Teaching laboratories and small clinics need an upright microscope for stained smears and thin sections on glass slides. Two eyes look in while a camera sees the same picture. The user starts at low power, finds a spot, steps up to oil immersion and expects to find it again. Benches are shared, so each user sets the instrument to their own eyes, and sometimes turns the eyepieces towards a colleague.

The light is built in and dimmable, with a continuous spectrum so that stains look right. Users replace the lamp themselves, from ordinary trade stock, with no mains part in reach. Surfaces are wiped with 70% ethanol, and liquids get spilt. Rooms are at 5 to 40 °C.

It must accept what laboratories already own: RMS objectives (160 mm tube, 45 mm from shoulder to specimen), 23.2 mm eyepieces and camera adapters, 76 x 26 mm slides 1 to 1.2 mm thick, 32 mm filters and a C13 mains cord.

| Need | Target or limit |
|---|---|
| Volume | 4,000 a year |
| Works cost, optics included | at most €250 |
| Magnification | four powers, 40x to 1000x |
| Focus travel | at least 25 mm |
| Readable focus step | 0.003 mm or finer |
| Slide travel | at least 65 mm sideways, 40 mm fore and aft |
| Slide position | readable to 0.2 mm |
| Eye spacing | 58 to 72 mm |
| Line of sight | 25 to 35° above horizontal |
| Base on the bench | at most 270 x 220 mm |
| Mass | at most 7 kg |
| Stability | stands on a 10° slope |
| Hand leaning on one eyepiece | 30 N, no damage |
| Controls forced against their ends | focus 1 N m, stage 0.2 N m, no damage |
| Mains and safety | 100 to 240 V, IEC 61010-1 |

## Design

**1. The 100x objective sets the accuracy**

With a 10x eyepiece and an 18 mm field stop, the 100x objective shows 18 / 100 = 0.18 mm of the specimen. Sideways errors must be small against that, and focus must move in steps of a few thousandths of a millimetre. The loads are modest. I estimate 2 kg for everything that rises with the stage, so 20 N. The worst abuse is 1 N m on a focus knob at its stop.

**2. The stage moves and the head stays still**

Focusing could lift the head instead. It would then carry the binocular and a camera of unknown weight, and the eyepieces would move with it. I lift the stage, on a bracket in front of a fixed column. The price is overhang: the slide's face is 97 mm behind the optical axis.

**3. That overhang rules out a plain dovetail for focus**

A dovetail as long as the 78 mm slide, with 0.02 mm of play, would let the specimen nod by 0.02 x 97 / 78 = 0.025 mm. That is eight times the step allowed. The slide therefore runs on two rows of ten 3 mm balls in 90° grooves, and two set screws take out the play. By 40 °C the guide widens about 0.009 mm more than the steel; the preload must be worked out to cover it.

The weight's moment is about 20 N x 100 mm. It puts roughly 11 N on an end ball, enough to dent aluminium. The slide and races are case-hardened 16MnCr5, ground, and only the guide around them is aluminium.

**4. Coarse and fine focus share one pinion**

A separate fine motion would need a second precise slide. Instead, a 23-tooth, module 0.5 pinion lifts the rack 36.1 mm a turn. The coarse knobs turn it together with a gear carrier. The fine knobs drive it through four 12:44 meshes on that carrier: 36.1 x (12/44)⁴ = 0.20 mm a turn. A dial with 100 marks reads 0.002 mm.

- **Holding the stage.** The weight pulls with 20 N x 5.75 mm = 115 N mm. A wave washer presses a keyed brake disc on the carrier with about 97 to 158 N, as the tension ring is set. At a friction of 0.15 and a mean radius of 18.75 mm, the loosest setting still holds about 270 N mm.
- **Abuse.** At 1 N m the output wheel's teeth carry 1,000 / 11 = 91 N over 2.6 mm of width, about 91 / (0.5 x 2.6 x 0.3) = 230 MPa. That wheel and its pinion are 42CrMo4. The lightly loaded wheels behind them are brass.

**5. Changing power without losing the spot**

A turret on a plain centre stud with 0.04 mm of play could shift the picture by a fifth of the 100x field. I centre it on a full row of 74 balls on a 72 mm circle, pressed home with 60 N. A sprung ball in a V notch sets each position.

The stage can rise 1.5 mm past focus, and the 100x lens has only 0.4 mm of room. The 40x and 100x noses therefore spring back 2 mm, pushing on the slide with about 3 N. A shim under each nose sets its focus to match the others.

**6. A stage worked from one place**

Two coaxial knobs hang under the right side, so one hand scans both ways. Each pinion runs on its own rack, and both racks are the same piece. The travel is 75 mm sideways and 50 mm fore and aft. About half of the fore-and-aft travel crosses the slide; the rest takes it clear behind the objective. One rail and one gib are set in assembly against their flanks, which costs less than grinding both ways to fit.

**7. A head longer than the objectives allow**

Prisms, hinge and camera branch don't fit in a 160 mm tube. A negative lens of 112 mm focal length makes the beam parallel, and 110 mm tube lenses form the images again. The power changes by only 110 / 112 = 0.98.

The eyetubes lie 42 mm from a common hinge inclined at 30°. Folding them 41 to 63° from the middle gives 2 x 42 x sin = 55 to 75 mm. Sliding tubes would need two guides, and their light paths would change length. Milled slots line up the prisms in the two housings, and the eyetubes are shifted until the two images coincide.

The head drops in off centre. One thumb screw pushes its round dovetail under two lugs, and easing the screw lets the head turn.

**8. Twenty watts beside mains, under a wet stage**

An LED runs cooler, but its spectrum has gaps and there is no common replacement. I choose a 6 V, 20 W halogen bulb in a G4 socket. Its dimmer's circuit isn't in the model yet. A well, cast above and moulded below, surrounds it, so the open lamp door leads to no mains part. A gutter under the vents drains spills, and the supply stands 4 mm above the floor.

The base offers about 0.07 m² to the air. At 10 W/m²K, 25 W would warm it by about 36 K if it worked alone. The finned collar, vents and arm take a share.

**Making 4,000 a year**

- **Die-cast aluminium A380:** base, arm, bracket, two stage plates, head and two prism housings. The tools pay off at this volume. Walls are 3 to 4 mm on the base, arm and head, with draft, and only seats, ways and holes are machined.
- **Moulded:** tray in flame-retardant PC, lamp door in PBT, knobs in ABS, rubber feet and grips. These ask for even walls and draft.
- **Turned:** barrels, tubes, rings, bushes and turret, with reliefs behind the threads.
- **Milled from bar:** focus guide, slide and races, stage rails and carriage.
- **Hobbed:** racks and gears, with room for the hob to run out.
- **Laser-cut, some bent:** covers, brake disc and slide holder, with holes kept away from bends.
- **Bought:** lenses, prisms, iris, bulb, supply, inlet, switch, balls, wave washers and screws.

**Putting it together**

1. Press the bushes into the arm with the pinion between them. Build and preload the ball way in its guide, then fit guide and covers.
2. Add brake, carrier, coarse knobs, gears, fine shaft and fine knobs.
3. Screw on the bracket, then the condenser slide and condenser.
4. Build the stage as a unit, set rail, gib and racks, and screw it on.
5. Bolt the base to the arm. Wire the tray, connect it to the inlet and earth screw in the base, and close the base with it.
6. Fit turret and objectives.
7. Build the head, clamp it, and add the eyepieces.

**Check against the brief**

| Target | Verdict |
|---|---|
| Works cost | Not costed: still to be priced against €250. Castings, loose balls, and knobs, racks and rails used twice serve it |
| Magnification | Met: nominally 40x, 100x, 400x and 1000x |
| Focus travel | Met: 30 mm |
| Focus step | Met: 0.002 mm a mark, read against a dot to be painted on the coarse knob |
| Slide travel | Met: 75 and 50 mm |
| Slide position | Met: verniers read 0.1 mm |
| Eye spacing | Met: about 55 to 75 mm; each eyepiece also focuses by ±2 mm |
| Line of sight | Met: 30° |
| Base | Met: about 242 x 194 mm over inlet and switch, without the plug |
| Mass | Met: 5.9 kg |
| 10° slope | To be tested. Sideways, feet at 81 mm allow a centre of mass 81 / tan 10° = 459 mm up; fore and aft is open until the centre of mass is worked out |
| 30 N on an eyepiece | To be tested. The hinge axle sees about 19 MPa in bending; the head clamp is the open point, to be calculated for 30 N x 150 mm = 4.5 N m |
| Forced controls | To be tested, with the tooth stress above; the left knob's set screw needs its own sum first |
| Mains and safety | Supply takes 100 to 240 V; IEC 61010-1 to be tested, above all surface heat in a 40 °C room: the base's 40 + 36 = 76 °C is within the 80 °C allowed on painted metal, but the anodised lamp collar over the bulb is allowed only 65 °C, so it must be measured and may need a guard or less heat |
| Ethanol and spills | To be tested |
| Parts already owned | Met by size: RMS ports 45 mm above the specimen, 23.2 mm bores, 32.3 mm filter seat, C14 inlet, focus for 1.2 mm slides |
| Finding the spot again | Not shown: port and lens centring errors must be added up against 0.09 mm, half the 100x field |

I accept these weak spots:

- The stage carriage stands out 48 mm beyond the base at its right end.
- High-power noses meet the slide holder about 4 mm from its edges.
- Ball preload, rails and shims need skilled setting.
- The fine knob needs 150 turns for the full travel.

design.py (build123d, millimetres) builds the pieces and their assembly, and ends with product, the parts list, where each made piece names the folder of its shop programs. Its other words: bodies: what moves as one, the first standing still; joins: how the copies of a body hold; joints: a tree, each at 0 in the pose drawn; stops: copies that meet at the end of a range; couples: gears, screws, belts and cables; followers: pushed along until they touch; springs: their two ends; order: each copy with the way it comes from, and how far; show: about six seconds of the product at work; bends: pressed aside as the other moves; yearly: how many are made in a year; spec: the ratings, loads, sizes and flows of such a product; harnesses: wires and cables with their ends, holds and runs, cut to length. Part 1 of 5:

FILE: design.py
"""Trinocular compound microscope. The optical axis is the Z axis; the user sits at +X."""
from math import acos, cos, degrees, pi, radians, sin, sqrt, tan

from build123d import *


UP, DOWN, FORE, AFT, RIGHT, LEFT = (0, 0, 1), (0, 0, -1), (1, 0, 0), (-1, 0, 0), (0, 1, 0), (0, -1, 0)
SIDES, CUT = (1, -1), Mode.SUBTRACT
PLAY, TIGHT, STOCK, WAVE = 0.04, 0.05, 0.5, 0.5  # running fit, press fit, machining stock, fitted wave washer
SET, MESH = 0.01, 0.1  # as set in assembly: the grease film on a stage way, and how far a stage rack is pushed into mesh
BALL_D = 3
VEE = BALL_D / sqrt(2)  # from a ball's centre to the root of its 90 degree groove
MODULE, BACKLASH, PRESSURE_ANGLE = 0.5, 0.05, 20  # all gears and racks
FLANK = tan(radians(30))  # 60 degree dovetails
LAND = 0.5  # taken off the sharp edges of a dovetail
TICK = 0.15  # depth of engraved ticks; the painted dots that the round scales are read against are left off
PITCH = {2: 0.4, 2.5: 0.45, 3: 0.5, 4: 0.7, 5: 0.8}
RMS, RMS_PITCH = 20.32, 0.706  # RMS objective thread
EYE_BORE = 23.2  # DIN eyepiece and camera bore


def polar(r, angle, *z):
    return (r * cos(radians(angle)), r * sin(radians(angle)), *z)


def holes(d, depth, along, places, **more):
    return [dict(at=at, along=along, d=d, depth=depth, **more) for at in places]


def tapped(size, depth, along, places):
    return holes(size - PITCH[size], depth + 3 * PITCH[size], along, places, tap=size, tap_depth=depth)


def reamed(d, depth, along, places):
    return holes(d - 0.2, depth, along, places, ream=d)


def radial(r, angle, z):
    """Way and place of a hole that points at the Z axis."""
    return polar(-1, angle, 0), [polar(r, angle, z)]


def thread(male, d, pitch, z0, z1, place=Location()):
    return {"male": male, "d": d, "pitch": pitch, "from": spot(place, 0, 0, z0), "to": spot(place, 0, 0, z1)}


def spot(place, x=0, y=0, z=0):
    return tuple((place * Pos(x, y, z)).position)


def way(place, x=0, y=0, z=1):
    return tuple(Vector(spot(place, x, y, z)) - place.position)


# Base
BASE_FRONT, BASE_CORNER, BASE_REAR, BASE_HALF, BASE_WALL, BASE_DRAFT = 75, -135, -163, 95, 3, 1
FOOT_RECESS, FOOT_H, SKIRT_Z, SHOULDER_Z, RIDGE_Z, DECK_Z = 4, 6, 22, 57, 67.5, 73
DECK_FRONT, DECK_HALF, DECK_PAD = 40, 35, 6
VENTS, VENT_X, VENT_PITCH = 7, -59, 6.5
TRAY_INSET, TRAY_WALL = 2, 2.5
TRAY_FLOOR = FOOT_H + TRAY_WALL
FEET = [(x, s * 81) for x in (56, -123) for s in SIDES]
PAD_PLAN, PAD_T, PAD_LOW = [(-84, 99), (-84, 94), (-78, 55), (-48, 55), (23, 80), (25, 94), (25, 99)], 1.5, 46
COLLAR_D, COLLAR_FINS, COLLAR_PITCH, COLLAR_THREAD, COLLECTOR_Z = 63.5, 5, 5.6, 30, 20
EARTH = (-125, -45, 48)
ARM_BOLTS = [(x, s * 14) for x in (-150, -117) for s in SIDES]

# Electrics
LAMP_Z, SOCKET_X, SOCKET_PITCH, LAMP_SHEET, LAMP_FOOT_Z = 36, -22, 12, 2.5, TRAY_FLOOR + 8
LAMP_BRACKET, LEAD_HOLE = (22, 46, 26), 6.5  # foot, height, width
DOOR_X, DOOR_SCREW_Y, DOOR_SIZE, DOOR_T = 11, 28, 68, 2
WELL_D, WELL_WALL, WELL_GAP = 71, 2, 0.5  # a wall round the bulb parts the door from the mains
GUTTER, GUTTER_WALL, GUTTER_H = (30, 48), 1.5, 6  # catches and drains what is spilt through the vents
SWITCH_X, SWITCH_Z, SWITCH_FACE = 16, 14.8, 93.5
WHEEL_AT, WHEEL_Z, WHEEL_D = (-65, 72.5), 16.5, 44
BOARD_AT, BOARD_SIZE, BOARD_T = (-65, 62, 33), (70, 48), 1.6
BOARD_HOLES = [(a * 30, b * 19) for a in SIDES for b in SIDES]
SUPPLY_AT, SUPPLY_SIZE, SUPPLY_PITCH = (-65, -58, TRAY_FLOOR + 4), (79, 51, 28), 55
SUPPLY_SCREWS = [(SUPPLY_AT[0] + s * SUPPLY_PITCH / 2, SUPPLY_AT[1]) for s in SIDES]
LAMP_SCREWS = [(-38, s * 8) for s in SIDES]
TIE_BRIDGES = [Pos(-85, 30), Pos(-24, 45) * Rot(0, 0, 45), Pos(-112, 0) * Rot(0, 0, 90)]
INLET = Pos(BASE_REAR, 0, SKIRT_Z) * Rot(0, BASE_DRAFT - 90, 0) * Pos(15.5, 0, 0)  # IEC 60320 C14
SWITCH = Pos(SWITCH_X, SWITCH_FACE, SWITCH_Z) * Rot(-90, 0, 0)
LAMP = Pos(SOCKET_X, 0, LAMP_Z) * Rot(0, 90, 0)
INLET_TAPS = tapped(3, 4, way(INLET, z=-1), [spot(INLET, 0, s * 20) for s in SIDES])
EARTH_TAP = tapped(4, 8.5, UP, [EARTH])
TRAY_TAPS = tapped(3, 12, UP, [(*at, SKIRT_Z) for at in FEET])
DECK_HOLES = holes(5.5, 8, UP, [(*at, DECK_Z - DECK_PAD) for at in ARM_BOLTS])
SOCKET_TAPS = tapped(2.5, 4, AFT, [(SOCKET_X, s * SOCKET_PITCH / 2, LAMP_Z) for s in SIDES])
LAMP_HOLES = holes(3.4, 4, DOWN, [(*at, LAMP_FOOT_Z + LAMP_SHEET) for at in LAMP_SCREWS])

# Nosepiece: the axes of turret and objectives meet at the apex
TILT, APEX_Z, APEX_TO_RIM, APEX_TO_SHOULDER = 24, 310, 41, 56
TURRET_POSE = 23
TURRET_D, TURRET_FLOOR, TURRET_BOTTOM, PORT_FACE_D, DISH_TOP = 78, -2, -17.5, 23.5, 8
DETENT_R, DETENT_ANGLE, NOTCH_DEPTH, NOTCH_LENGTH = 31.5, 135, 1.6, 2.6  # the ball's track lies outside the ports
ROW_R, ROW_LEDGE, ROW_BALLS = 36, 0.3, 74  # a full row of balls on a 45 degree cone centres the turret
THRUST = (8, 16, 5)  # bore, outside and height of its thrust bearing
NOSE = Pos(0, 0, APEX_Z) * Rot(0, -TILT, 0) * Pos(0, 0, -APEX_TO_RIM)
TURRET = NOSE * Rot(0, 0, TURRET_POSE)
PORTS = [Rot(0, 0, 90 * k) * Pos(0, 0, APEX_TO_RIM) * Rot(0, TILT, 0) * Pos(0, 0, -APEX_TO_SHOULDER) for k in range(4)]
DISH_TAPS = tapped(3, 7, DOWN, [(-9, s * 14, DISH_TOP) for s in SIDES])
DISH_HOLES = holes(2.8, 7.4, UP, [polar(DETENT_R, DETENT_ANGLE, TURRET_FLOOR + 0.2)], ream=BALL_D + 0.02)
STUD_TAP = tapped(5, 12, UP, [(0, 0, TURRET_FLOOR + 0.2)])
NOTCHES = [Rot(0, 0, DETENT_ANGLE + 90 * k) * Pos(DETENT_R, 0, TURRET_FLOOR - NOTCH_DEPTH) for k in range(4)]
SPANNER_HOLES = holes(2, 1, UP, [(s * 5.5, 0, TURRET_BOTTOM - 3) for s in SIDES])
LIGHT_D, BARREL_D, BAND_Z, BAND_H = 16, 22.5, -27, 7.5
NOSE_SEAT, NOSE_TOP, NOSE_GIVE, NOSE_SHIM = -37, -25, 2, 0.2  # the shim is chosen to make the objective parfocal
LENS_4X_Z, STOP_THREAD = -9, 16.5  # the 4x doublet's middle lies a fifth of the 195 mm from specimen to image
REAR_STOP_HOLES = holes(1.5, 1.5, DOWN, [(s * 6.3, 0, 4.5) for s in SIDES])
NOSE_COIL = dict(wire=0.8, outer=13.5, active_coils=6, free_length=28, fitted_length=21)
DETENT_COIL = dict(wire=0.4, outer=2.8, active_coils=7, free_length=7, fitted_length=4.6)
RMS_END = [(19.4, 4.5), (RMS, 4), (RMS, 1.2), (19.2, 1.2), (19.2, 0), (BARREL_D, 0)]

# Arm
ARM_REAR, ARM_HALF, ARM_WALL, COLUMN_FRONT, SEAT_X = -160, 25, 4, -99, -111
SEAT_TOP, THROAT_Z, NAPE_Z, ARM_SLOPE = 201, 239, 260, 12.5
FOOT_RELIEF = (-143, -122, 1.5)
BEAM_PLAN = [(-106, -22.6), (-26, -22.6), (-33, -8), (-33, 8), (-26, 22.6), (-106, 22.6)]  # the hollow under the beam
ARM_STOCK, COLUMN_INSIDE, COLUMN_TOP, RACK_WINDOW = 0.8, SEAT_X - 3.5, 276, (-6, 6, 96, 174)
REAR_DEPTH, REAR_HALF, REAR_SCREW_Z, NAPE_LENGTH = 1.4, 23, (90, 245), 48  # the column is cast open at the rear, under a flush cover
REAR_SEAT = ARM_REAR + REAR_DEPTH
SOCKET_R, SOCKET_LOW, SOCKET_TOP, RECESS_D, RECESS_Z = 33, 268, 292, 42, 285.3
CLAMP_Z, CLAMP_ANGLE = 288.8, 105
ENTRY_D, ENTRY_SHIFT, UNDERCUT_D = RECESS_D + 0.3, 2.7, 43.1  # the head drops in off centre, and its screw pushes it under two lugs
SOCKET_RIBS = [(CLAMP_ANGLE, 22.6), (CLAMP_ANGLE + 135, 17.5), (CLAMP_ANGLE - 135, 17.5)]  # the screw's boss and the lugs: angle, inner radius
GUIDE_LOW, GUIDE_TOP, GUIDE_DEPTH = 75, 199, 6
GUIDE_FLOOR = COLUMN_FRONT - GUIDE_DEPTH
GUIDE_SCREW_Z, GUIDE_SCREW_Y = (90, 184), 20.5
COVER_T, COVER_SCREW_X, COVER_LOW, COVER_WINDOW = 1, -107.5, 76, (12, 187)
COVER_ROOM, GUIDE_CHAMFER = COVER_T + 0.5, 0.8
UPPER_SCREW_Z, LOWER_SCREW_Z = (203.5, 234), (80, 194)

# Focus: knob pieces are measured along their axis from the arm's middle
FOCUS_X, FOCUS_Z, FOCUS_TEETH, FOCUS_RANGE = -125, 135, 23, (-15.5, 14.5)  # a 1 mm slide is sharp at 13
FOCUS_R = MODULE * FOCUS_TEETH / 2
SMALL, LARGE, SHIFT = 12, 44, 0.3  # four such meshes give 0.2 mm a turn of the fine knob
GEAR_SPAN = MODULE * (SMALL + LARGE) / 2
PINION_W, WHEEL_W, GEAR_STEP = 3.5, 2.5, 3
HUB_IN, HUB_OUT, GEARS_AT, DIAL_AT, FINE_AT, KNOB_END = 36, 45, 48, 60.5, 70, 95
JOURNAL, KEY_D, KEY_FLATS, CLIP_GROOVE, SHIM_AT = 14, 18, 15, 13.4, 42  # the bush under the gear carrier; groove to DIN 471
BRAKE_D, BRAKE_T, TENSION_AT, TENSION_TRAVEL = 42, 1.5, 33, (-0.35, 0.3)
KEY_AT = HUB_IN - BRAKE_T - 0.5
DIAL_D, FINE_D, DIAL_TICKS, FINE_SHAFT_HALF = 54, 34, 100, 87
DIAL_RIM = DIAL_AT + 2
DIAL_SLOPE = 2 * (FINE_AT - DIAL_RIM) / (DIAL_D - FINE_D - 1)
SUN_AT = GEARS_AT + 3 * GEAR_STEP
FINE_SHAFT = [(3 - PLAY, -FINE_SHAFT_HALF, SUN_AT), (3.02, SUN_AT, SUN_AT + PINION_W), (3 - PLAY, SUN_AT + PINION_W, FINE_SHAFT_HALF)]
GEAR_PIN = [(3.02, HUB_IN + 1, HUB_OUT), (3 - PLAY, HUB_OUT, SUN_AT + GEAR_STEP)]
BUSH_SHANK = [(10, 6.1), (15, 6.1), (15, 16), (16 + TIGHT, 17.5), (16 + TIGHT, ARM_HALF)]
TUBE_D, TUBE_BORE, TUBE_ENDS, TUBE_FLAT = 7, 4, (WAVE - DIAL_AT, GEARS_AT + GEAR_STEP), 3  # this tube ties the left coarse knob to the gear carrier
SHAFT_BUSH, LINK_T, PINION_ROOM, HEX, HEX_ENDS = (3, 4.5, 6), 2, 8.5, 9, (HUB_OUT + 0.2, GEARS_AT - 0.2)
TENSION_D, TENSION_GRIP = 63, (27.4, 33.7)
SLIDE_LOW, SLIDE_TOP, SLIDE_T, SLIDE_HALF = 94, 172, 8, 10.5
BALL_X, BALL_Y, WAY_BALLS, BALL_PITCH = GUIDE_FLOOR + GUIDE_DEPTH / 2, SLIDE_HALF + 0.6, 10, 5  # the slide runs on two rows of balls
RACE_IN, RACE_W, RACE_LENGTH, RACE_Z = 2 * BALL_Y - SLIDE_HALF, 8, 64, 132.5
RACES = [Pos(0, 0, RACE_Z) * Rot(turn, 0, 0) for turn in (0, 180)]
RACE_POCKET = (-RACE_IN - RACE_W - 0.5, RACE_IN + RACE_W, RACE_Z - RACE_LENGTH / 2 - 3, RACE_Z + RACE_LENGTH / 2 + 3)  # the right race lies against its wall; set screws preload the left
SLIDE_ROOM, CAGE = (SLIDE_HALF + 0.3, GUIDE_FLOOR - 0.5), (5.4, 54, 0.8)
CAGE_TRAVEL = RACE_POCKET[3] - RACE_Z - CAGE[1] / 2
RACK_Z, RACK_LENGTH = FOCUS_Z - sum(FOCUS_RANGE) / 2, 40
PINION_TURN = degrees((FOCUS_Z - RACK_Z) / FOCUS_R)
GUIDE_SLOT = (RACK_LENGTH + FOCUS_RANGE[1] - FOCUS_RANGE[0] - 6, 10)  # its round ends stop the rack
SLIDE_FRONT = GUIDE_FLOOR + SLIDE_T
FOCUS_RACK = (RACK_LENGTH, GUIDE_FLOOR - FOCUS_X - FOCUS_R + MODULE, 8)  # length, depth, width
KNOBS = [Pos(FOCUS_X, 0, FOCUS_Z) * Rot(-90 * s, 0, 0) for s in SIDES]
GEARED, PLAIN = KNOBS
GUIDE_TAPS = tapped(3, 8, AFT, [(SEAT_X, s * GUIDE_SCREW_Y, z) for z in GUIDE_SCREW_Z for s in SIDES])
GUIDE_HOLES = holes(3.4, 13, AFT, [(COLUMN_FRONT, *h["at"][1:]) for h in GUIDE_TAPS], seat=(6, 6))
UPPER_TAPS, LOWER_TAPS = ([h for s in SIDES for h in tapped(2, 4.5, (0, -s, 0), [(COVER_SCREW_X, s * ARM_HALF, z) for z in zs])] for zs in (UPPER_SCREW_Z, LOWER_SCREW_Z))
FOOT_TAPS = tapped(5, 10, UP, [(*at, DECK_Z) for at in ARM_BOLTS])
BUSH_SEAT = reamed(16, 2 * ARM_HALF + 2, LEFT, [(FOCUS_X, ARM_HALF, FOCUS_Z)])
CLAMP_TAP = tapped(4, 12, *radial(SOCKET_R, CLAMP_ANGLE, CLAMP_Z))
REAR_TAPS = tapped(2, 4.5, FORE, [(REAR_SEAT, s * 20, z) for z in REAR_SCREW_Z for s in SIDES])
RACE_TAPS = tapped(3, 7, FORE, [(GUIDE_FLOOR, 16.5, 26 * k) for k in (-1, 0, 1)])
RACE_HOLES = holes(3.4, 7, FORE, [spot(race, SEAT_X, *h["at"][1:]) for race in RACES for h in RACE_TAPS], seat=(6, 3.3))
PRELOAD_TAPS = tapped(3, 6, RIGHT, [(BALL_X, -ARM_HALF, RACE_Z + s * 20) for s in SIDES])
NOSE_HOLES = holes(3.4, 6, way(NOSE), [spot(NOSE, *h["at"]) for h in DISH_TAPS])
RACK_TAPS = tapped(3, 7, AFT, [(FOCUS_RACK[1] - MODULE, s * 10, 0) for s in SIDES])
SLIDE_HOLES = holes(3.4, 9, AFT, [(SLIDE_FRONT, 0, RACK_Z + h["at"][1]) for h in RACK_TAPS], seat=(6, 3.5))
SLIDE_TAPS = tapped(4, 10, AFT, [(SLIDE_FRONT, 0, z) for z in (98.5, 168)])
KNOB_TAPS = tapped(3, 5.8, DOWN, [polar(17, a, HUB_OUT) for a in (60, 180, 300)])
PIN_SEAT = reamed(3, 10, DOWN, [(GEAR_SPAN, 0, HUB_OUT)])
BUSH_BORES = [h for z, inward in zip(TUBE_ENDS, (UP, DOWN)) for h in reamed(SHAFT_BUSH[1], SHAFT_BUSH[2] + 1, inward, [(0, 0, z)])]
HUB_ANGLE = 120
HUB_TAP = tapped(4, 21, *radial(22, HUB_ANGLE, (HUB_IN + HUB_OUT) / 2))
STOP_PIN_ANGLE = degrees(3 / GEAR_SPAN)
STOP_ANGLE = degrees(FOCUS_RANGE[1] / FOCUS_R) + STOP_PIN_ANGLE
STOP_SEAT = reamed(3, 9, UP, [polar(GEAR_SPAN, STOP_ANGLE, ARM_HALF)])
STOP_TAP = tapped(3, 15, *radial(24, 195, 30.3))
FINE_TAP = tapped(3, 13, *radial(13.3, 90, 84))
FINE_HOLE = holes(3.1, 4, *radial(16, 90, 84))

# Stage and substage: measured from the stage's top face on the optical axis
STAGE_Z = 195
STAGE = Pos(0, 0, STAGE_Z)
STAGE_REAR, STAGE_FRONT, STAGE_HALF, STAGE_LOW = -85, 49, 70, -16.5
WAY_Z, WAY_HALF, PLATE_LOW, PLATE_HALF, PLATE_ENDS = -11.5, 51, -21, 56, (-80, 54)
FLANGE_Z, RAIL_IN, RAIL_ENDS = WAY_Z - 6, WAY_HALF - LAND - 10, (-78, 52)  # two rails make the dovetail; the left one is set out against its flank
RAIL_X, PLATE_DECK = sum(RAIL_ENDS) / 2, RAIL_IN - 0.3
RAILS = [Location(), Pos(2 * RAIL_X, 0) * Rot(0, 0, 180)]
WINDOW = (-22, 88, 30)  # middle, length, width
CARRIAGE_TOP = 0.2  # the slide holder clears the stage by this
LEDGE_X, LEDGE_Z, CHANNEL = -63, CARRIAGE_TOP - 4, (-71.5, -62.7, -8.5)
TONGUE_X, TONGUE_HALF, TONGUE_Z, CARRIAGE_ENDS = -78, 4.5, CARRIAGE_TOP - 7, (-72, 106)
CROSS_GIB, GIB_RELIEF = (-91.3, -81.3, -40, 46, TONGUE_Z, TONGUE_Z + 2.5), 0.2  # the cross way's rear flank, set against the tongue
STAGE_POCKETS = [(-59, 45, -46, 46, -3.5), *[(x0, x1, s * 60 - 6.5, s * 60 + 6.5, top) for s in SIDES for x0, x1, top in ((-59, 45, -3.5), (-81, -62, -10.5))]]
FORE_TRAVEL, CROSS_TRAVEL, STOP_SLOT = 50, 75, 2.5
CROSS_TEETH, FORE_TEETH, STAGE_RACK = 20, 28, (85, 8, 4)
CROSS_R, FORE_R = MODULE * CROSS_TEETH / 2, MODULE * FORE_TEETH / 2
DRIVE_X, DRIVE_Y = LEDGE_X - MODULE + CROSS_R, 62.5
DRIVE = STAGE * Pos(DRIVE_X, DRIVE_Y, 0)
DRIVE_BLOCK, SLEEVE_TOP, SLEEVE_END, POST_END = (STAGE_REAR - 0.3, -42, 56.5, 72.5, -25.5, STAGE_LOW), -21.3, -66, -70
FORE_RACK_X, STOP_Y = -36, -35
FORE_KNOB_Z = -48.5
CROSS_SHAFT = [(4 - PLAY, POST_END - 12.5, CHANNEL[2]), (4.02, CHANNEL[2], CHANNEL[2] + 4)]
FORE_KNOB_BORE, CROSS_HUB_D = holes(12, 11, DOWN, [(0, 0, 0)]), 19.9
CROSS_HUB_TAP, CROSS_KNOB_HOLE = tapped(3, 9.5, *radial(CROSS_HUB_D / 2, 187.5, -7)), holes(3.1, 4, *radial(13, 187.5, -7))
VERNIER_X, VERNIER_W, VERNIER_IN, VERNIER_OUT, VERNIER_R = 20, 20, 48, 79, 8
STAGE_RACK_HOLES = holes(2.5, 5, UP, [(4, s * 35, -2) for s in SIDES], seat=(4.5, 1.8))
CROSS_RACK = Pos(LEDGE_X - MODULE + MESH, DRIVE_Y, LEDGE_Z - 2) * Rot(0, 0, 180)
FORE_RACK = Pos(FORE_RACK_X, DRIVE_Y - FORE_R + MESH, PLATE_LOW - 2) * Rot(0, 0, -90)
CROSS_TAPS, FORE_TAPS = (tapped(2, 5, UP, [spot(rack, *h["at"][:2], 2) for h in STAGE_RACK_HOLES]) for rack in (CROSS_RACK, FORE_RACK))
PLATE_TAPS = tapped(4, 11.5, UP, [(x, s * 29.5, PLATE_LOW) for x in (-74, -54) for s in SIDES])
RAIL_TAPS = tapped(3, 7, UP, [(RAIL_X + 55 * k, 44.3, FLANGE_Z) for k in (-1, 0, 1)])
RAIL_END_TAPS = [h for x, along in zip(RAIL_ENDS, (FORE, AFT)) for h in tapped(2, 5, along, [(x, 44.3, (FLANGE_Z + WAY_Z) / 2)])]
RAIL_HOLES = holes(3.4, 4.5, UP, [spot(rail, *h["at"][:2], PLATE_LOW) for rail in RAILS for h in RAIL_TAPS])
CROSS_GIB_TAPS = tapped(2.5, 6, DOWN, [(-88, sum(CROSS_GIB[2:4]) / 2 + 35 * k, TONGUE_Z) for k in (-1, 0, 1)])
CROSS_GIB_HOLES = holes(2.9, 3.5, UP, [h["at"] for h in CROSS_GIB_TAPS])
TRAVEL_TAP = tapped(3, 11, UP, [(0, STOP_Y, PLATE_LOW)])
VERNIER_TAPS = tapped(3, 6, UP, [(VERNIER_X + s * 5, 52.5, PLATE_LOW) for s in SIDES])
VERNIER_HOLES = holes(3.4, 5, DOWN, [h["at"] for h in VERNIER_TAPS])
BLOCK_TAPS = tapped(3, 11, UP, [(TONGUE_X, DRIVE_Y, STAGE_LOW)]) + tapped(3, 8, UP, [(-46, DRIVE_Y, STAGE_LOW)])
BLOCK_HOLES = holes(3.4, 10, UP, [(*h["at"][:2], DRIVE_BLOCK[4]) for h in BLOCK_TAPS])
POST_SEAT = reamed(8, 10, UP, [(DRIVE_X, DRIVE_Y, DRIVE_BLOCK[4])])
HOLDER_TAPS = tapped(3, 8, DOWN, [(TONGUE_X, s * 37, CARRIAGE_TOP) for s in SIDES])
FORE_SCALE = [((x, STAGE_HALF - (4 if x % 5 == 0 else 2.5), 0), (x, STAGE_HALF + 1, 0)) for x in range(-35, 41)]
VERNIER_SCALE = [((VERNIER_X + 0.9 * k, STAGE_HALF + (4 if k % 5 == 0 else 3), 0), (VERNIER_X + 0.9 * k, STAGE_HALF - 1, 0)) for k in range(-5, 6)]
CROSS_SCALE = [((STAGE_REAR + (2.8 if y % 5 == 0 else 1.8), y, CARRIAGE_TOP), (STAGE_REAR - 1, y, CARRIAGE_TOP)) for y in range(25, 106)]
INDEX_Y = sum(DRIVE_BLOCK[2:4]) / 2
INDEX_SCALE = [((STAGE_REAR - (4 if k % 5 == 0 else 3), INDEX_Y + 0.9 * k, CARRIAGE_TOP), (STAGE_REAR + 1, INDEX_Y + 0.9 * k, CARRIAGE_TOP)) for k in range(-5, 6)]
INDEX_TAPS = tapped(2.5, 5, FORE, [(DRIVE_BLOCK[0], INDEX_Y + s * 5.5, PLATE_LOW) for s in SIDES])
INDEX_HOLES = holes(2.7, 7, AFT, [h["at"] for h in INDEX_TAPS])

# Slide holder, for a 76 x 26 slide to ISO 8037
SLIDE, SLIDE_REAR = (26, 76, 1), -49
HOLDER_T, FINGER_T, FINGER_PIVOT = 2, 1.5, (-58, -70)
CAP_INSIDE, CAP_TOP = 6.2, 8.4
HOLDER = STAGE * Pos(0, 0, CARRIAGE_TOP)
FINGER = HOLDER * Pos(*FINGER_PIVOT, HOLDER_T)
JOGGLE_X, JOGGLE_ANGLE, JOGGLE_FLAT, FINGER_R = 12, 15, 7.3, 4 * FINGER_T
TAIL_ANGLE, TAIL_ROOT, TAIL_RISE, TAIL_LENGTH, TAIL_W = -65, 13, 25, 16, 5
COIL_R, COIL_WIRE, COIL_TURNS, COIL_PITCH, COIL_LEG, COIL_Z = 3.6, 0.9, 3.5, 0.92, 6, 2.24
PEG_R, PEG_ANGLE, FINGER_RANGE = 6.5, 129, (-20, 8)
FINGER_PEG = reamed(2, 3, DOWN, [polar(PEG_R, -PEG_ANGLE, FINGER_T)])
HOLDER_PEG = reamed(2, 3, DOWN, [spot(Pos(FINGER_PIVOT), *polar(PEG_R, PEG_ANGLE, HOLDER_T))])
PIVOT_SEAT, PIVOT_TAP = reamed(4, 3, DOWN, [(*FINGER_PIVOT, HOLDER_T)]), tapped(2.5, 4.5, DOWN, [(0, 0, CAP_INSIDE)])

# Bracket and condenser
BRACKET_FRONT, BRACKET_HALF, BRACKET_LOW, FLARE_Z, FLARE_Y = -46, 23, -105, -36.5, 17
GIB_T, GIB_TOP, CARRIER_HALF, CARRIER_LOW, CARRIER_TOP, RING_T = 8, -37, 15, -95, -34, 8
GIB_EDGE, EAR_T, BRACKET_INSIDE = 11, 5, SLIDE_FRONT + 4
LIFT_TEETH, LIFT_Z, LIFT_TRAVEL, LIFT_RACK, LIFT_RACK_Z = 20, -83, 10, (24, 8, 6), -77
LIFT_R = MODULE * LIFT_TEETH / 2
LIFT_X = BRACKET_FRONT - LIFT_RACK[1] + MODULE - LIFT_R
LIFT = STAGE * Pos(LIFT_X, 0, LIFT_Z) * Rot(90, 0, 0)
LIFT_SLOT = (LIFT_RACK_Z - 9.35 - LIFT_TRAVEL, LIFT_RACK_Z + 9.35)  # its round ends stop the rack
CONDENSER_D, CONDENSER_SHANK, RING_D, RING_TAIL, IRIS_LOW, IRIS_ANGLE, IRIS_SWING = 37, 16, 47, 10, -45, -40, 60
IRIS_NOTCH = (IRIS_ANGLE + 2, IRIS_ANGLE + IRIS_SWING - 2)
FILTER_PIVOT, LOCK_ANGLE = polar(22.5, 75), -25
FILTER_STOP, FILTER_STOP_R, FILTER_SWING = 165, 22.25, 276  # a pin stops the ring on the axis
RING_BORE = CONDENSER_D + 2  # two set screws centre the condenser in it, against the thumb screw
CONDENSER_LENS_Z = -16
GIB_HOLES = holes(3.4, 9, AFT, [(BRACKET_FRONT + GIB_T, 18.5, z) for z in (BRACKET_LOW + 9, GIB_TOP - 9)], seat=(6, 3.5))
GIB_TAPS = tapped(3, 8.5, AFT, [(BRACKET_FRONT, s * h["at"][1], h["at"][2]) for s in SIDES for h in GIB_HOLES])
BACK_HOLES = holes(4.3, 7, FORE, [(SLIDE_FRONT, 0, h["at"][2] - STAGE_Z) for h in SLIDE_TAPS])
KEY_HOLE = holes(8, 8, AFT, [(BRACKET_FRONT, 0, BACK_HOLES[1]["at"][2])])
EAR_HOLES = holes(4.5, 6, DOWN, [h["at"] for h in PLATE_TAPS])
LIFT_SEAT = reamed(12, 8, RIGHT, [(LIFT_X, -BRACKET_HALF, LIFT_Z)])
LIFT_RACK_TAPS = tapped(2.5, 4, AFT, [(LIFT_RACK[1] - MODULE, s * 9, 0) for s in SIDES])
CARRIER_HOLES = holes(2.7, 9, AFT, [(BRACKET_FRONT + GIB_T, 0, LIFT_RACK_Z + h["at"][1]) for h in LIFT_RACK_TAPS], seat=(5, 3.3))
CARRIER_TAPS = tapped(3, 8, DOWN, [(BRACKET_FRONT + GIB_T / 2, s * 7, CARRIER_TOP) for s in SIDES])
RING_HOLES = holes(3.2, 9, DOWN, [(*h["at"][:2], CARRIER_TOP + RING_T) for h in CARRIER_TAPS])
LIFT_HUB_D = 22.5
LIFT_HUB_TAP, LIFT_KNOB_HOLE = tapped(3, 9.5, *radial(LIFT_HUB_D / 2, 234, 4.5)), holes(3.1, 4, *radial(14, 234, 4.5))
LOCK_TAP = tapped(3, 7, *radial(RING_D / 2, LOCK_ANGLE, CARRIER_TOP + RING_T / 2))
CENTRING_TAPS = [h for s in SIDES for h in tapped(3, 6, *radial(RING_D / 2, LOCK_ANGLE + s * 115, CARRIER_TOP + RING_T / 2))]
FILTER_PIN = reamed(2, 6, UP, [polar(FILTER_STOP_R, FILTER_STOP, IRIS_LOW)])
FILTER_TAP = tapped(3, 7, UP, [(*FILTER_PIVOT, IRIS_LOW)])
IRIS_TAP = tapped(3, 6, *radial(25, 150, IRIS_LOW + 3.5))

# Head: measured from its underside; the binocular along its hinge, from the head's front face
HEAD_Z, INCLINE = 294, 30
HEAD = Pos(0, 0, HEAD_Z)
HEAD_REAR, HEAD_HALF, HEAD_WALL, HEAD_NAPE, HEAD_SLOPE, HEAD_RIM, FLOOR_T = -51, 34.5, 3, 25.5, 21, 1, 3
FACE = Pos(28, 0, 32.5) * Rot(0, 90 - INCLINE, 0)
BINO = HEAD * FACE
EYE_SPAN, FOLD, FOLD_SWING = 42, 52, 11.2  # eye spacing 55 to 75
KNUCKLE_R, HOUSING_R, AXLE_D, PRISM = 17, 22.5, 28, 18
HOUSING_BACK, KNUCKLE_SPLIT, HOUSING_FRONT, LID_T, BEVEL_X = 4, 37, 66, 2, 34.5
PRISM_SEAT, STOP_AT = {1: 18, -1: 42}, {1: 12, -1: 52}  # right and left
HINGE_TOP, HOUSING_EDGE, AXLE_END = 73, 9.5, HOUSING_FRONT + 1.5
PRISM_JOINT, AXLE_WINDOW, PRISM_SLOT = 21, 4.5, (35, PRISM / 2 + 0.05)  # a milled slot, this long and twice this wide, seats and lines up each eye's two prisms
# The head is longer than the objectives' 160 mm tube: a lens in the dovetail makes the beam parallel, and a tube lens forms the image 10 below each seat (the camera's at mid-travel).
DIVERGING_D, TUBE_LENS_D, LENS_SEAT, LENS_CELL_D = 22, 24, 4, 26.5
CAMERA_LENS_Z, EYE_LENS_Z = -18, -6.1  # to an eye's field stop: 134.1 with 78 of glass, as 107.5 of air
EYETUBE_AT, EYEPIECE_AT, DIOPTER_PITCH, DIOPTER_TRAVEL = HOUSING_FRONT + LID_T, 100, 1.5, 2
WINGS = [BINO * Rot(0, 0, s * FOLD) for s in SIDES]
EYES = [wing * Pos(EYE_SPAN, 0, 0) for wing in WINGS]
DIOPTERS = [eye * Rot(0, 0, s * (90 - FOLD)) for eye, s in zip(EYES, SIDES)]
CAMERA_Z, CAMERA_THREAD, CAMERA_PITCH, CAMERA_RANGE = 52, 28, 1.5, (-2, 10)
CAMERA = HEAD * Pos(0, 0, CAMERA_Z)
CAMERA_TOP, SLEEVE_RIBS, SLEEVE_GRIP = 98.5, 80, (32, 56)
FRICTION_Z, FRICTION_CORD = 31.8, 1.5  # an O-ring keeps the sleeve where it is set
FLOOR_TAPS = tapped(3, 7, UP, [(x, s * 26, FLOOR_T) for x in (-42, 30) for s in SIDES])
FLOOR_HOLES = holes(3.4, 4, UP, [(*h["at"][:2], 0) for h in FLOOR_TAPS], countersink=6.7)
DOVETAIL_TAPS = tapped(3, 10, DOWN, [polar(15, a, 0) for a in (0, 180)])
CHEEK_T, CHEEK_Y, CHEEK_W, CHEEK_H, CHEEK_FOOT, CHEEK_HOLE = 1.5, 11, 22, 22, 14, 3.2
CHEEK_TAPS = tapped(2.5, 4, DOWN, [(x, s * (CHEEK_Y + 9.5), FLOOR_T) for s in SIDES for x in (-6, 6)])
FACE_TAPS = tapped(2.5, 5.5, way(FACE, z=-1), [spot(FACE, *polar(18, a)) for a in (0, 120, 240)])
AXLE_HOLES = holes(2.7, 5, DOWN, [polar(18, a, HOUSING_BACK) for a in (0, 120, 240)], countersink=5.6)
SWING_HOLES = [h for s in SIDES for h in holes(8.4, 4, *radial(AXLE_D / 2, 180 + s * FOLD, STOP_AT[s]))]
SWING_TAP = {s: tapped(3, 5, *radial(KNUCKLE_R, 180, STOP_AT[s])) for s in SIDES}
PLUG_TAPS = {s: tapped(2, 4, (0, s, 0), [(x, -s * 22.3, z) for x, z in ((38, 18), (42, 48), (38, 62))]) + tapped(2, 4, (0, -s, 0), [(27, s * 20.4, 62)])
             for s in SIDES}  # small screws in the housings' sides; the prisms need none, as their slots set them
EYE_SCREWS = [polar(19, a) for a in (0, 120, 240)]
EYE_TAPS = tapped(2, 6.5, DOWN, [(EYE_SPAN + x, y, HOUSING_FRONT) for x, y in EYE_SCREWS])
EYETUBE_HOLES = holes(2.8, 4, DOWN, [(*at, EYETUBE_AT + 2.5) for at in EYE_SCREWS])  # wide: each tube is shifted until the two images coincide
DIOPTER_TAP = tapped(2, 4, *radial(16.5, 180, 75))
DIOPTER_SCALE = [(polar(16.5, 12 * k, 81 if k % 3 == 0 else 79), polar(16.5, 12 * k, 75)) for k in range(-3, 4)]
SPACING_SCALE = [(polar(14.5, 90 + FOLD_SWING * k / 2, HINGE_TOP), polar(18.5, 90 + FOLD_SWING * k / 2, HINGE_TOP)) for k in range(-2, 3)]
CAP_HOLES = holes(2, 1.5, DOWN, [(s * 11, 0, HINGE_TOP) for s in SIDES])
SLEEVE_TAP = tapped(3, 6, *radial(20.5, 27, 38))
CAMERA_TAP = tapped(3, 5, *radial(17.25, 0, 82.5))
NECK_HOLE = holes(3.4, 3, *radial(13.5, 0, 82.5))  # the thumb screw reaches the camera through it

THREADS = {
    "Base": [thread(False, COLLAR_THREAD, 1, DECK_Z, DECK_Z - DECK_PAD)],
    "Lamp collar": [thread(True, COLLAR_THREAD, 1, -7, -2)],
    "Threaded bush": [thread(True, 20, 1, 35, ARM_HALF)],
    "Tension ring": [thread(False, 20, 1, HUB_IN - WAVE, ARM_HALF + 0.35)],
    "Knurled screw": [thread(True, 3, 0.5, -6, -1)],
    "Thumb screw": [thread(True, 3, 0.5, 0, 6.5)],
    "Stop screw": [thread(True, 3, 0.5, 0, 15.5)],
    "Head screw": [thread(True, 4, 0.7, 0, 15)],
    "Turret": [thread(False, RMS, RMS_PITCH, 0, 6, port) for port in PORTS],
    "Turret stud": [thread(True, 5, 0.8, 6, TURRET_FLOOR + 1.7)],
    **{name: [thread(True, RMS, RMS_PITCH, 4.5, 1.2)] for name in ("Barrel 4x", "Barrel 10x")},
    "Sprung barrel": [thread(True, RMS, RMS_PITCH, 4.5, 1.2), thread(False, STOP_THREAD, 0.5, 4.5, 0)],
    "Rear stop": [thread(True, STOP_THREAD, 0.5, 1, 4.5)],
    "Hinge axle": [thread(False, 25, 0.75, AXLE_END, 62)],
    "Hinge cap": [thread(True, 25, 0.75, 62, 65.2)],
    "Eyetube": [thread(True, 28, DIOPTER_PITCH, 84, 78)],
    "Diopter ring": [thread(False, 28, DIOPTER_PITCH, 72.5, 87)],
    "Eyepiece barrel": [thread(False, 21, 0.5, -20, -4)],
    "Field stop": [thread(True, 21, 0.5, -10, -5)],
    "Head housing": [thread(False, CAMERA_THREAD, 1, CAMERA_Z, CAMERA_Z - 9)],
    "Camera foot": [thread(True, CAMERA_THREAD, 1, -7, -2), thread(True, 33, CAMERA_PITCH, 57, 49.5)],
    "Camera sleeve": [thread(False, 33, CAMERA_PITCH, 41, 60)],
}


# Features

def turned(*outline, mode=Mode.ADD):
    """Revolves an outline of (diameter, z) about Z; a third number rounds that corner."""
    with BuildSketch(Plane.XZ) as section:
        figure([(d / 2, *rest) for d, *rest in outline])
    revolve(section.sketch, Axis.Z, mode=mode)


def figure(corners):
    """A polygon in the open sketch; a third number rounds that corner."""
    with BuildSketch() as flat:
        Polygon(*[c[:2] for c in corners], align=None)
        for x, y, r in (c for c in corners if len(c) == 3):
            fillet(flat.vertices().sort_by_distance((x, y, 0))[0], r)
    add(flat.sketch)


def oblong(x0, x1, y0, y1, *r):
    return [(x0, y0, *r), (x1, y0, *r), (x1, y1, *r), (x0, y1, *r)]


def prism(corners, start, end, draft=0, plane=Plane.XY, mode=Mode.ADD, blend=0):
    """Extrudes a polygon from start to end along the plane's normal; it narrows by the draft, and blend rounds its far edges."""
    with BuildSketch(plane.offset(start)) as section:
        figure(corners)
    solid = extrude(section.sketch, end - start, taper=draft, mode=Mode.PRIVATE).solid()
    if blend:
        solid = solid.fillet(blend, solid.faces().sort_by(Axis((0, 0, 0), plane.z_dir * (end - start)))[-1].edges())
    add(solid, mode=mode)


def block(x0, x1, y0, y1, z0, z1, mode=Mode.ADD):
    prism(oblong(x0, x1, y0, y1), z0, z1, mode=mode)


def posts(places, d, start, end, draft=0, mode=Mode.ADD):
    """Upright bosses or pins, d across at start; they widen by the draft."""
    length = abs(end - start)
    planes = [Plane((*at[:2], start), z_dir=UP if end > start else DOWN) for at in places]
    wide = d / 2 + length * tan(radians(draft))
    add([Solid.make_cone(d / 2, wide, length, on) if draft else Solid.make_cylinder(d / 2, length, on) for on in planes], mode=mode)


def trim(origin, normal):
    """Takes off all that lies on the normal's side."""
    split(bisect_by=Plane(origin, z_dir=normal), keep=Keep.BOTTOM)


def dovetail(half, floor, mouth, middle=0):
    narrow = half - abs(mouth - floor) * FLANK
    return [(middle - half, floor), (middle + half, floor), (middle + narrow, mouth), (middle - narrow, mouth)]


def drill(table):
    """Cuts a table of holes, with their points, threads, countersinks and counterbores."""
    cutters = []
    for h in table:
        d, depth = h.get("ream", h["d"]), h["depth"]
        mouth = [(d, -1)]
        if "tap" in h or "seat" in h:
            wide, deep = h.get("seat") or (h["tap"], h["tap_depth"])
            mouth = [(wide, -1), (wide, deep), (d, deep)]
        if "countersink" in h:
            mouth = [(h["countersink"], -1), (h["countersink"], 0), (d, (h["countersink"] - d) / 2)]
        with BuildPart() as cutter:
            turned((0, -1), *mouth, (d, depth), (0, depth + 0.3 * d))
        cutters.append(Plane(h["at"], z_dir=h["along"]).location * cutter.part)
    add(cutters, mode=CUT)


def drilled(part, table):
    with BuildPart() as p:
        add(part)
        drill(table)
    return p.part


def engrave(lines, normal=lambda at: UP):
    """Cuts a V groove along each line."""
    grooves = []
    for a, b in lines:
        on = Plane(a, x_dir=normal(a), z_dir=Vector(b) - Vector(a))
        vee = Face(Wire.make_polygon([(-TICK, 0), (TICK, 2 * TICK), (TICK, -2 * TICK)]))
        grooves.append(Solid.extrude(on * vee, Vector(b) - Vector(a)))
    add(grooves, mode=CUT)


def flutes(count, d0, z0, d1, z1, depth, width):
    """Cuts a ring of V grooves into a grip."""
    ends = [Wire.make_polygon([(d / 2 - depth, 0, z), (d / 2 + depth / 5, 0.6 * width, z), (d / 2 + depth / 5, -0.6 * width, z)]) for d, z in ((d0, z0), (d1, z1))]
    groove = Solid.extrude(Face(ends[0]), ends[1].center() - ends[0].center())
    with PolarLocations(0, count):
        add(groove, mode=CUT)


def teeth(count, z0, z1, shift=0):
    """Cuts involute tooth gaps into a blank; one tooth points along X."""
    angle = radians(PRESSURE_ANGLE)
    base, root, tip = MODULE * count / 2 * cos(angle), MODULE * (count / 2 - 1.25 + shift), MODULE * (count / 2 + 1.1 + shift)

    def flank(r, side):
        roll = acos(min(base / r, 1))
        half = (pi / 2 + 2 * shift * tan(angle) - BACKLASH / MODULE) / count + tan(angle) - angle - tan(roll) + roll
        return polar(r, 180 / count + side * (180 / count - degrees(half)))

    low = max(base, root)
    with BuildSketch(Plane.XY.offset(z0)) as gap:
        with BuildLine():
            for s in SIDES:
                ThreePointArc(flank(low, s), flank((low + tip) / 2, s), flank(tip, s))
            Line(flank(tip, 1), flank(tip, -1))
            Polyline(flank(low, 1), *([flank(root, 1), flank(root, -1)] if root < base else []), flank(low, -1))
        make_face()
        Polygon(flank(tip, -1), polar(tip + MODULE, 180 / count), flank(tip, 1), align=None)
    cutter = extrude(gap.sketch, z1 - z0, mode=Mode.PRIVATE)
    with PolarLocations(0, count):
        add(cutter, mode=CUT)


def blank(count, shift=0):
    return MODULE * (count + 2 + 2 * shift)


def rack_gaps(length):
    return 2 * int(length / (2 * pi * MODULE) - 0.5) + 1


def rack(length, depth, width):
    """A rack along Y, its pitch line at x = 0 and its teeth toward -X."""
    block(-MODULE, depth - MODULE, -length / 2, length / 2, -width / 2, width / 2)
    half = [(x, (pi * MODULE / 2 + BACKLASH) / 2 - x * tan(radians(PRESSURE_ANGLE))) for x in (-1.2 * MODULE, 1.25 * MODULE)]
    with BuildSketch() as gaps:
        with GridLocations(0, pi * MODULE, 1, rack_gaps(length)):
            Polygon(*[(x, -y) for x, y in half], *half[::-1], align=None)
    extrude(gaps.sketch, width, both=True, mode=CUT)


def angle_section(leg, upright, t):
    """Sheet bent square round an inside radius of one thickness, its heel at the origin."""
    return [(0, 0, 2 * t), (leg, 0), (leg, t), (t, t, t), (t, upright), (0, upright)]


# Base and illuminator

def base_plan(inset):
    skew = (BASE_CORNER - BASE_REAR) / (BASE_HALF - DECK_HALF)
    side = [(BASE_FRONT - inset, BASE_HALF - inset), (BASE_CORNER + inset * (1.1 - skew), BASE_HALF - inset), (BASE_REAR + inset, DECK_HALF - inset * skew / 2)]
    r = max(4.5 - inset, 2)
    return [(x, y, r) for x, y in side] + [(x, -y, r) for x, y in side[::-1]]


def base_body(inset=0):
    def shoulder(wall, deck):
        return [(wall - inset + 1, SKIRT_Z - 1), (wall - inset - 0.5, SHOULDER_Z - inset, 2.5), (deck, RIDGE_Z - inset)]

    side, half = shoulder(BASE_HALF, DECK_HALF), DECK_HALF - 0.5 - inset
    with BuildPart() as p:
        prism(base_plan(inset), SKIRT_Z, DECK_Z, BASE_DRAFT)
        prism(side + [(-y, *rest) for y, *rest in side[::-1]], BASE_REAR - 1, BASE_FRONT + 1, plane=Plane.YZ, mode=Mode.INTERSECT)
        prism(shoulder(BASE_FRONT, DECK_FRONT) + [(BASE_REAR - 1, RIDGE_Z - inset), (BASE_REAR - 1, 0)], -BASE_HALF - 1, BASE_HALF + 1, plane=Plane.XZ, mode=Mode.INTERSECT)
        prism(oblong(BASE_REAR + 1.3 + inset, DECK_FRONT - 0.5 - inset, -half, half, 2), RIDGE_Z - inset, DECK_Z - inset, 3, blend=0.8)
    return p.part


def inlet_notch():
    with BuildPart() as p:
        prism(oblong(BASE_REAR - 2, BASE_REAR + 8, -14.8, 14.8), SKIRT_Z, SKIRT_Z + 29.5, 1)
    return p.part


def lamp_well(rim, root):  # the lamp bracket fills its notch
    half = LAMP_BRACKET[2] / 2 + 1.3
    with BuildPart() as p:
        posts([(DOOR_X, 0)], WELL_D + 2 * WELL_WALL, rim, root, 1.2)
        posts([(DOOR_X, 0)], WELL_D, rim, root, -1.2, CUT)
        prism(oblong(SOCKET_X - 8, SOCKET_X + 8, -half, half), rim, max(root, LAMP_FOOT_Z - WELL_GAP), 1.2, mode=CUT)
    return p.part

def base_casting():
    with BuildPart() as p:
        add(base_body())
        add(base_body(BASE_WALL), mode=CUT)
        add(inlet_notch(), mode=CUT)
        add(lamp_well(SKIRT_Z, DECK_Z) & base_body(BASE_WALL / 2))
        ceiling = DECK_Z - BASE_WALL
        posts(FEET, 6.5, SKIRT_Z, SHOULDER_Z + 1, 1)
        posts([EARTH], 7.5, EARTH[2], RIDGE_Z - 3.5, 1.5)
        posts([(0, 0)], COLLAR_THREAD + 8, DECK_Z - DECK_PAD, ceiling, 5)
        posts(ARM_BOLTS, 13, DECK_Z - DECK_PAD, ceiling, 5)
        posts([(0, 0)], COLLAR_THREAD - 2.5, DECK_Z, DECK_Z - DECK_PAD, 3, CUT)
        prism(oblong(ARM_REAR - 0.5, SEAT_X + 1, -ARM_HALF - 1, ARM_HALF + 1), DECK_Z, DECK_Z + STOCK, 5)
        with BuildSketch(Plane.XY.offset(ceiling)):
            with Locations((VENT_X, 0)), GridLocations(0, VENT_PITCH, 1, VENTS):
                SlotOverall(25, 3.4)
        extrude(amount=BASE_WALL, taper=4, mode=CUT)
    return p.part


def make_base():
    with BuildPart() as p:
        add(base_casting())
        trim((0, 0, DECK_Z), UP)
        posts([(0, 0)], COLLAR_THREAD, DECK_Z, DECK_Z - DECK_PAD, mode=CUT)
        drill(DECK_HOLES + INLET_TAPS + EARTH_TAP + TRAY_TAPS)
    return p.part


def tray_body():
    with BuildPart() as p:
        prism(base_plan(TRAY_INSET), SKIRT_Z, FOOT_H, 1.5)
        prism(oblong(SWITCH_X - 18, SWITCH_X + 18, 84, SWITCH_FACE), SKIRT_Z, FOOT_H - 1, 0.6)
    return p.part


def make_tray():
    with BuildPart() as p:
        add(tray_body())
        prism(base_plan(TRAY_INSET + TRAY_WALL), SKIRT_Z, TRAY_FLOOR, 1.5, mode=CUT, blend=0.8)
        prism(oblong(SWITCH_X - 9.7, SWITCH_X + 9.7, 85, BASE_HALF), SKIRT_Z, TRAY_FLOOR, 0.6, mode=CUT)
        prism(oblong(WHEEL_AT[0] - 17, WHEEL_AT[0] + 17, 85, BASE_HALF), SKIRT_Z, WHEEL_Z - 1, 2, mode=CUT)
        board = [spot(Pos(BOARD_AT), *at) for at in BOARD_HOLES]
        door = [(DOOR_X, s * DOOR_SCREW_Y) for s in SIDES]
        posts(FEET, 7.5, SKIRT_Z, TRAY_FLOOR, 1)
        posts(board, 6, BOARD_AT[2], TRAY_FLOOR, 0.6)
        posts(door, 8, TRAY_FLOOR + 3, TRAY_FLOOR, 1)
        posts([WHEEL_AT], 10.5, WHEEL_Z - 0.5, TRAY_FLOOR, 1)  # keeps the dimmer wheel on its shaft
        posts([WHEEL_AT], 7.5, WHEEL_Z - 0.5, TRAY_FLOOR, -1, CUT)
        posts(LAMP_SCREWS, 7, LAMP_FOOT_Z, TRAY_FLOOR, 1)
        add(lamp_well(SKIRT_Z - WELL_GAP, TRAY_FLOOR))
        for grow, draft, mode in ((GUTTER_WALL, 1, Mode.ADD), (0, -1, CUT)):
            with BuildSketch(Plane.XY.offset(TRAY_FLOOR)), Locations((VENT_X, 0)):
                RectangleRounded(GUTTER[0] + 2 * grow, GUTTER[1] + 2 * grow, 2 + grow)
            extrude(amount=GUTTER_H, taper=draft, mode=mode)
        posts(SUPPLY_SCREWS, 7, SUPPLY_AT[2], TRAY_FLOOR, 1)  # the supply stands clear of a wet floor
        for x, y in SUPPLY_SCREWS:
            prism(oblong(x - 0.8, x + 0.8, y - 22, y + 22), TRAY_FLOOR, SUPPLY_AT[2], 1)
        posts(FEET, 6.8, FOOT_RECESS, FOOT_H, 1)  # the screws clamp these spigots, not the rubber
        posts(FEET, 3.4, FOOT_RECESS, SKIRT_Z, 0.6, CUT)
        posts(LAMP_SCREWS, 2.4, LAMP_FOOT_Z, TRAY_FLOOR, -0.6, CUT)
        posts(board, 2.4, BOARD_AT[2], BOARD_AT[2] - 11, -0.6, CUT)
        posts(board, 2.5, BOARD_AT[2] - 13, FOOT_H, 1, CUT)
        posts(door, 4, FOOT_H, TRAY_FLOOR + 3, mode=CUT)
        posts(SUPPLY_SCREWS, 3.4, FOOT_H, SUPPLY_AT[2], 0.6, CUT)
        with BuildSketch(Plane.XY.offset(TRAY_FLOOR)):
            with Locations((DOOR_X, 0)):
                RectangleRounded(58, 44, 4)
            with Locations((-92, -10)), GridLocations(6, 0, 4, 1):
                SlotOverall(24, 2.5, rotation=90)
            with Locations((VENT_X, 0)), GridLocations(7, 0, 4, 1):
                SlotOverall(GUTTER[1] - 6, 2.5, rotation=90)
            with Locations(TIE_BRIDGES), GridLocations(0, 6, 1, 2):
                SlotOverall(7, 2.5)
        extrude(amount=-TRAY_WALL, taper=2, mode=CUT)
    return p.part


def make_foot():
    with BuildPart() as p:
        turned((9.8, 0), (15, 0, 1), (17, FOOT_H), (6.6, FOOT_H), (6.6, FOOT_RECESS), (9.4, FOOT_RECESS))
    return p.part


def make_right_pad():
    with BuildPart() as p:
        prism(PAD_PLAN, PAD_LOW, RIDGE_Z, 1)
        trim((0, BASE_HALF, SHOULDER_Z + PAD_T), (0, RIDGE_Z - SHOULDER_Z, BASE_HALF - DECK_HALF))
        trim((0, BASE_HALF + PAD_T, SKIRT_Z), (0, *polar(1, BASE_DRAFT)))
        fillet(p.edges().filter_by(Axis.X).sort_by_distance((-30, BASE_HALF + PAD_T, SHOULDER_Z + PAD_T))[0], 2 * PAD_T)
        add(base_body(), mode=CUT)
    return p.part


def make_left_pad():
    return make_right_pad().mirror(Plane.XZ)


def make_lamp_collar():
    fins = [(d, COLLAR_PITCH * k + z) for k in range(1, COLLAR_FINS) for d, z in ((COLLAR_D, -2), (COLLAR_D - 4, -1.3), (COLLAR_D - 4, 0.3), (COLLAR_D, 1))]
    with BuildPart() as p:
        turned((25, -7), (COLLAR_THREAD, -7), (COLLAR_THREAD, -2), (28.5, -2), (28.5, 0), (COLLAR_D, 0), *fins, (COLLAR_D, 26.5), (COLLAR_D - 1, 27),
               (52, 27), (52, 32.5), (51, 33), (46, 33), (46, COLLECTOR_Z + 4), (42, COLLECTOR_Z + 4), (42, COLLECTOR_Z), (39, COLLECTOR_Z), (39, 10), (25, 0))
    return p.part


def make_lamp_door():  # of insulating material, so that it needs no earth
    with BuildPart() as p:
        with BuildSketch():
            RectangleRounded(DOOR_SIZE, DOOR_SIZE, 5)
            with GridLocations(7, 0, 7, 1):
                SlotOverall(30, 2.5, rotation=90, mode=CUT)
            with GridLocations(0, 2 * DOOR_SCREW_Y, 1, 2):
                Circle(1.7, mode=CUT)
        extrude(amount=-DOOR_T)
    return p.part


def make_lamp_bracket():
    with BuildPart() as p:
        prism(angle_section(*LAMP_BRACKET[:2], LAMP_SHEET), -LAMP_BRACKET[2] / 2, LAMP_BRACKET[2] / 2, plane=Plane((SOCKET_X, 0, LAMP_FOOT_Z), x_dir=AFT, z_dir=RIGHT))
        drill(SOCKET_TAPS + LAMP_HOLES + holes(LEAD_HOLE, 3, AFT, [spot(LAMP)]))
    return p.part


def make_dimmer_board():
    with BuildPart() as p:
        with BuildSketch():
            Rectangle(*BOARD_SIZE)
            with Locations(BOARD_HOLES):
                Circle(1.6, mode=CUT)
            with Locations((-0.5, WHEEL_AT[1] - BOARD_AT[1])), GridLocations(0, 8.8, 1, 2):  # for the potentiometer's lugs
                SlotOverall(2.1, 1.8, mode=CUT)
        extrude(amount=BOARD_T)
    return p.part


def make_dimmer_wheel():
    with BuildPart() as p:
        turned((0, 0), (10, 0), (10.2, 2.5, 0.6), (WHEEL_D - 5.2, 2.5, 0.6), (WHEEL_D - 5, 0), (WHEEL_D, 0), (WHEEL_D - 0.2, 4.5), (0, 4.5))
        flutes(60, WHEEL_D, 0, WHEEL_D - 0.2, 4.5, 0.5, 1.2)
        with BuildSketch():
            Circle(3)
            with Locations((3, 0)):
                Rectangle(3, 6, mode=CUT)
        extrude(amount=4.5, mode=CUT)
    return p.part


# Arm and focus

def under_arm_top(depth):
    trim((ARM_REAR, 0, NAPE_Z - depth), (-sin(radians(ARM_SLOPE)), 0, cos(radians(ARM_SLOPE))))


def nape(depth, length, *r):
    """The corner between the arm's back and its top, so deep under their faces, and a point up the slope from it."""
    setback = depth * tan(radians(45 - ARM_SLOPE / 2))
    x, z = ARM_REAR + depth, NAPE_Z - setback
    return [(x, z, *r), spot(Pos(x, z), *polar(length - setback, ARM_SLOPE))[:2]]


def column_room():
    ribs = [c for z in sorted({*GUIDE_SCREW_Z, *REAR_SCREW_Z}) for c in ((21.5, z - 4), (17.5, z - 2.5), (17.5, z + 2.5), (21.5, z + 4))]
    side, seat = [(21.5, DECK_Z + 6), *ribs, (21.5, COLUMN_TOP)], nape(REAR_DEPTH, NAPE_LENGTH + 0.3, COVER_T)
    with BuildPart() as p:
        prism(side + [(-y, z) for y, z in side[::-1]], REAR_SEAT, COLUMN_INSIDE, 1, Plane.YZ)
        for s in SIDES:  # pads for the focus bushes
            prism(oblong(s * 17.2, s * ARM_HALF, FOCUS_Z - 11, FOCUS_Z + 11), COLUMN_INSIDE, FOCUS_X - 11, 1, Plane.YZ, CUT)
        prism([(ARM_REAR, COLUMN_TOP), (ARM_REAR, COVER_LOW), (REAR_SEAT, COVER_LOW), *seat, (seat[1][0], COLUMN_TOP)], -REAR_HALF, REAR_HALF, plane=Plane.XZ)
        prism(oblong(*RACK_WINDOW, 2), COLUMN_INSIDE, SEAT_X + ARM_STOCK, 3, Plane.YZ)
        prism(oblong(-15, 15, SEAT_TOP + ARM_WALL, 265, 2), COLUMN_INSIDE, BEAM_PLAN[0][0] - ARM_WALL, 3, Plane.YZ)
    return p.part


def beam_room():
    with BuildPart() as p:
        prism(BEAM_PLAN, GUIDE_TOP, SOCKET_TOP, 1)
        under_arm_top(ARM_WALL)
    return p.part
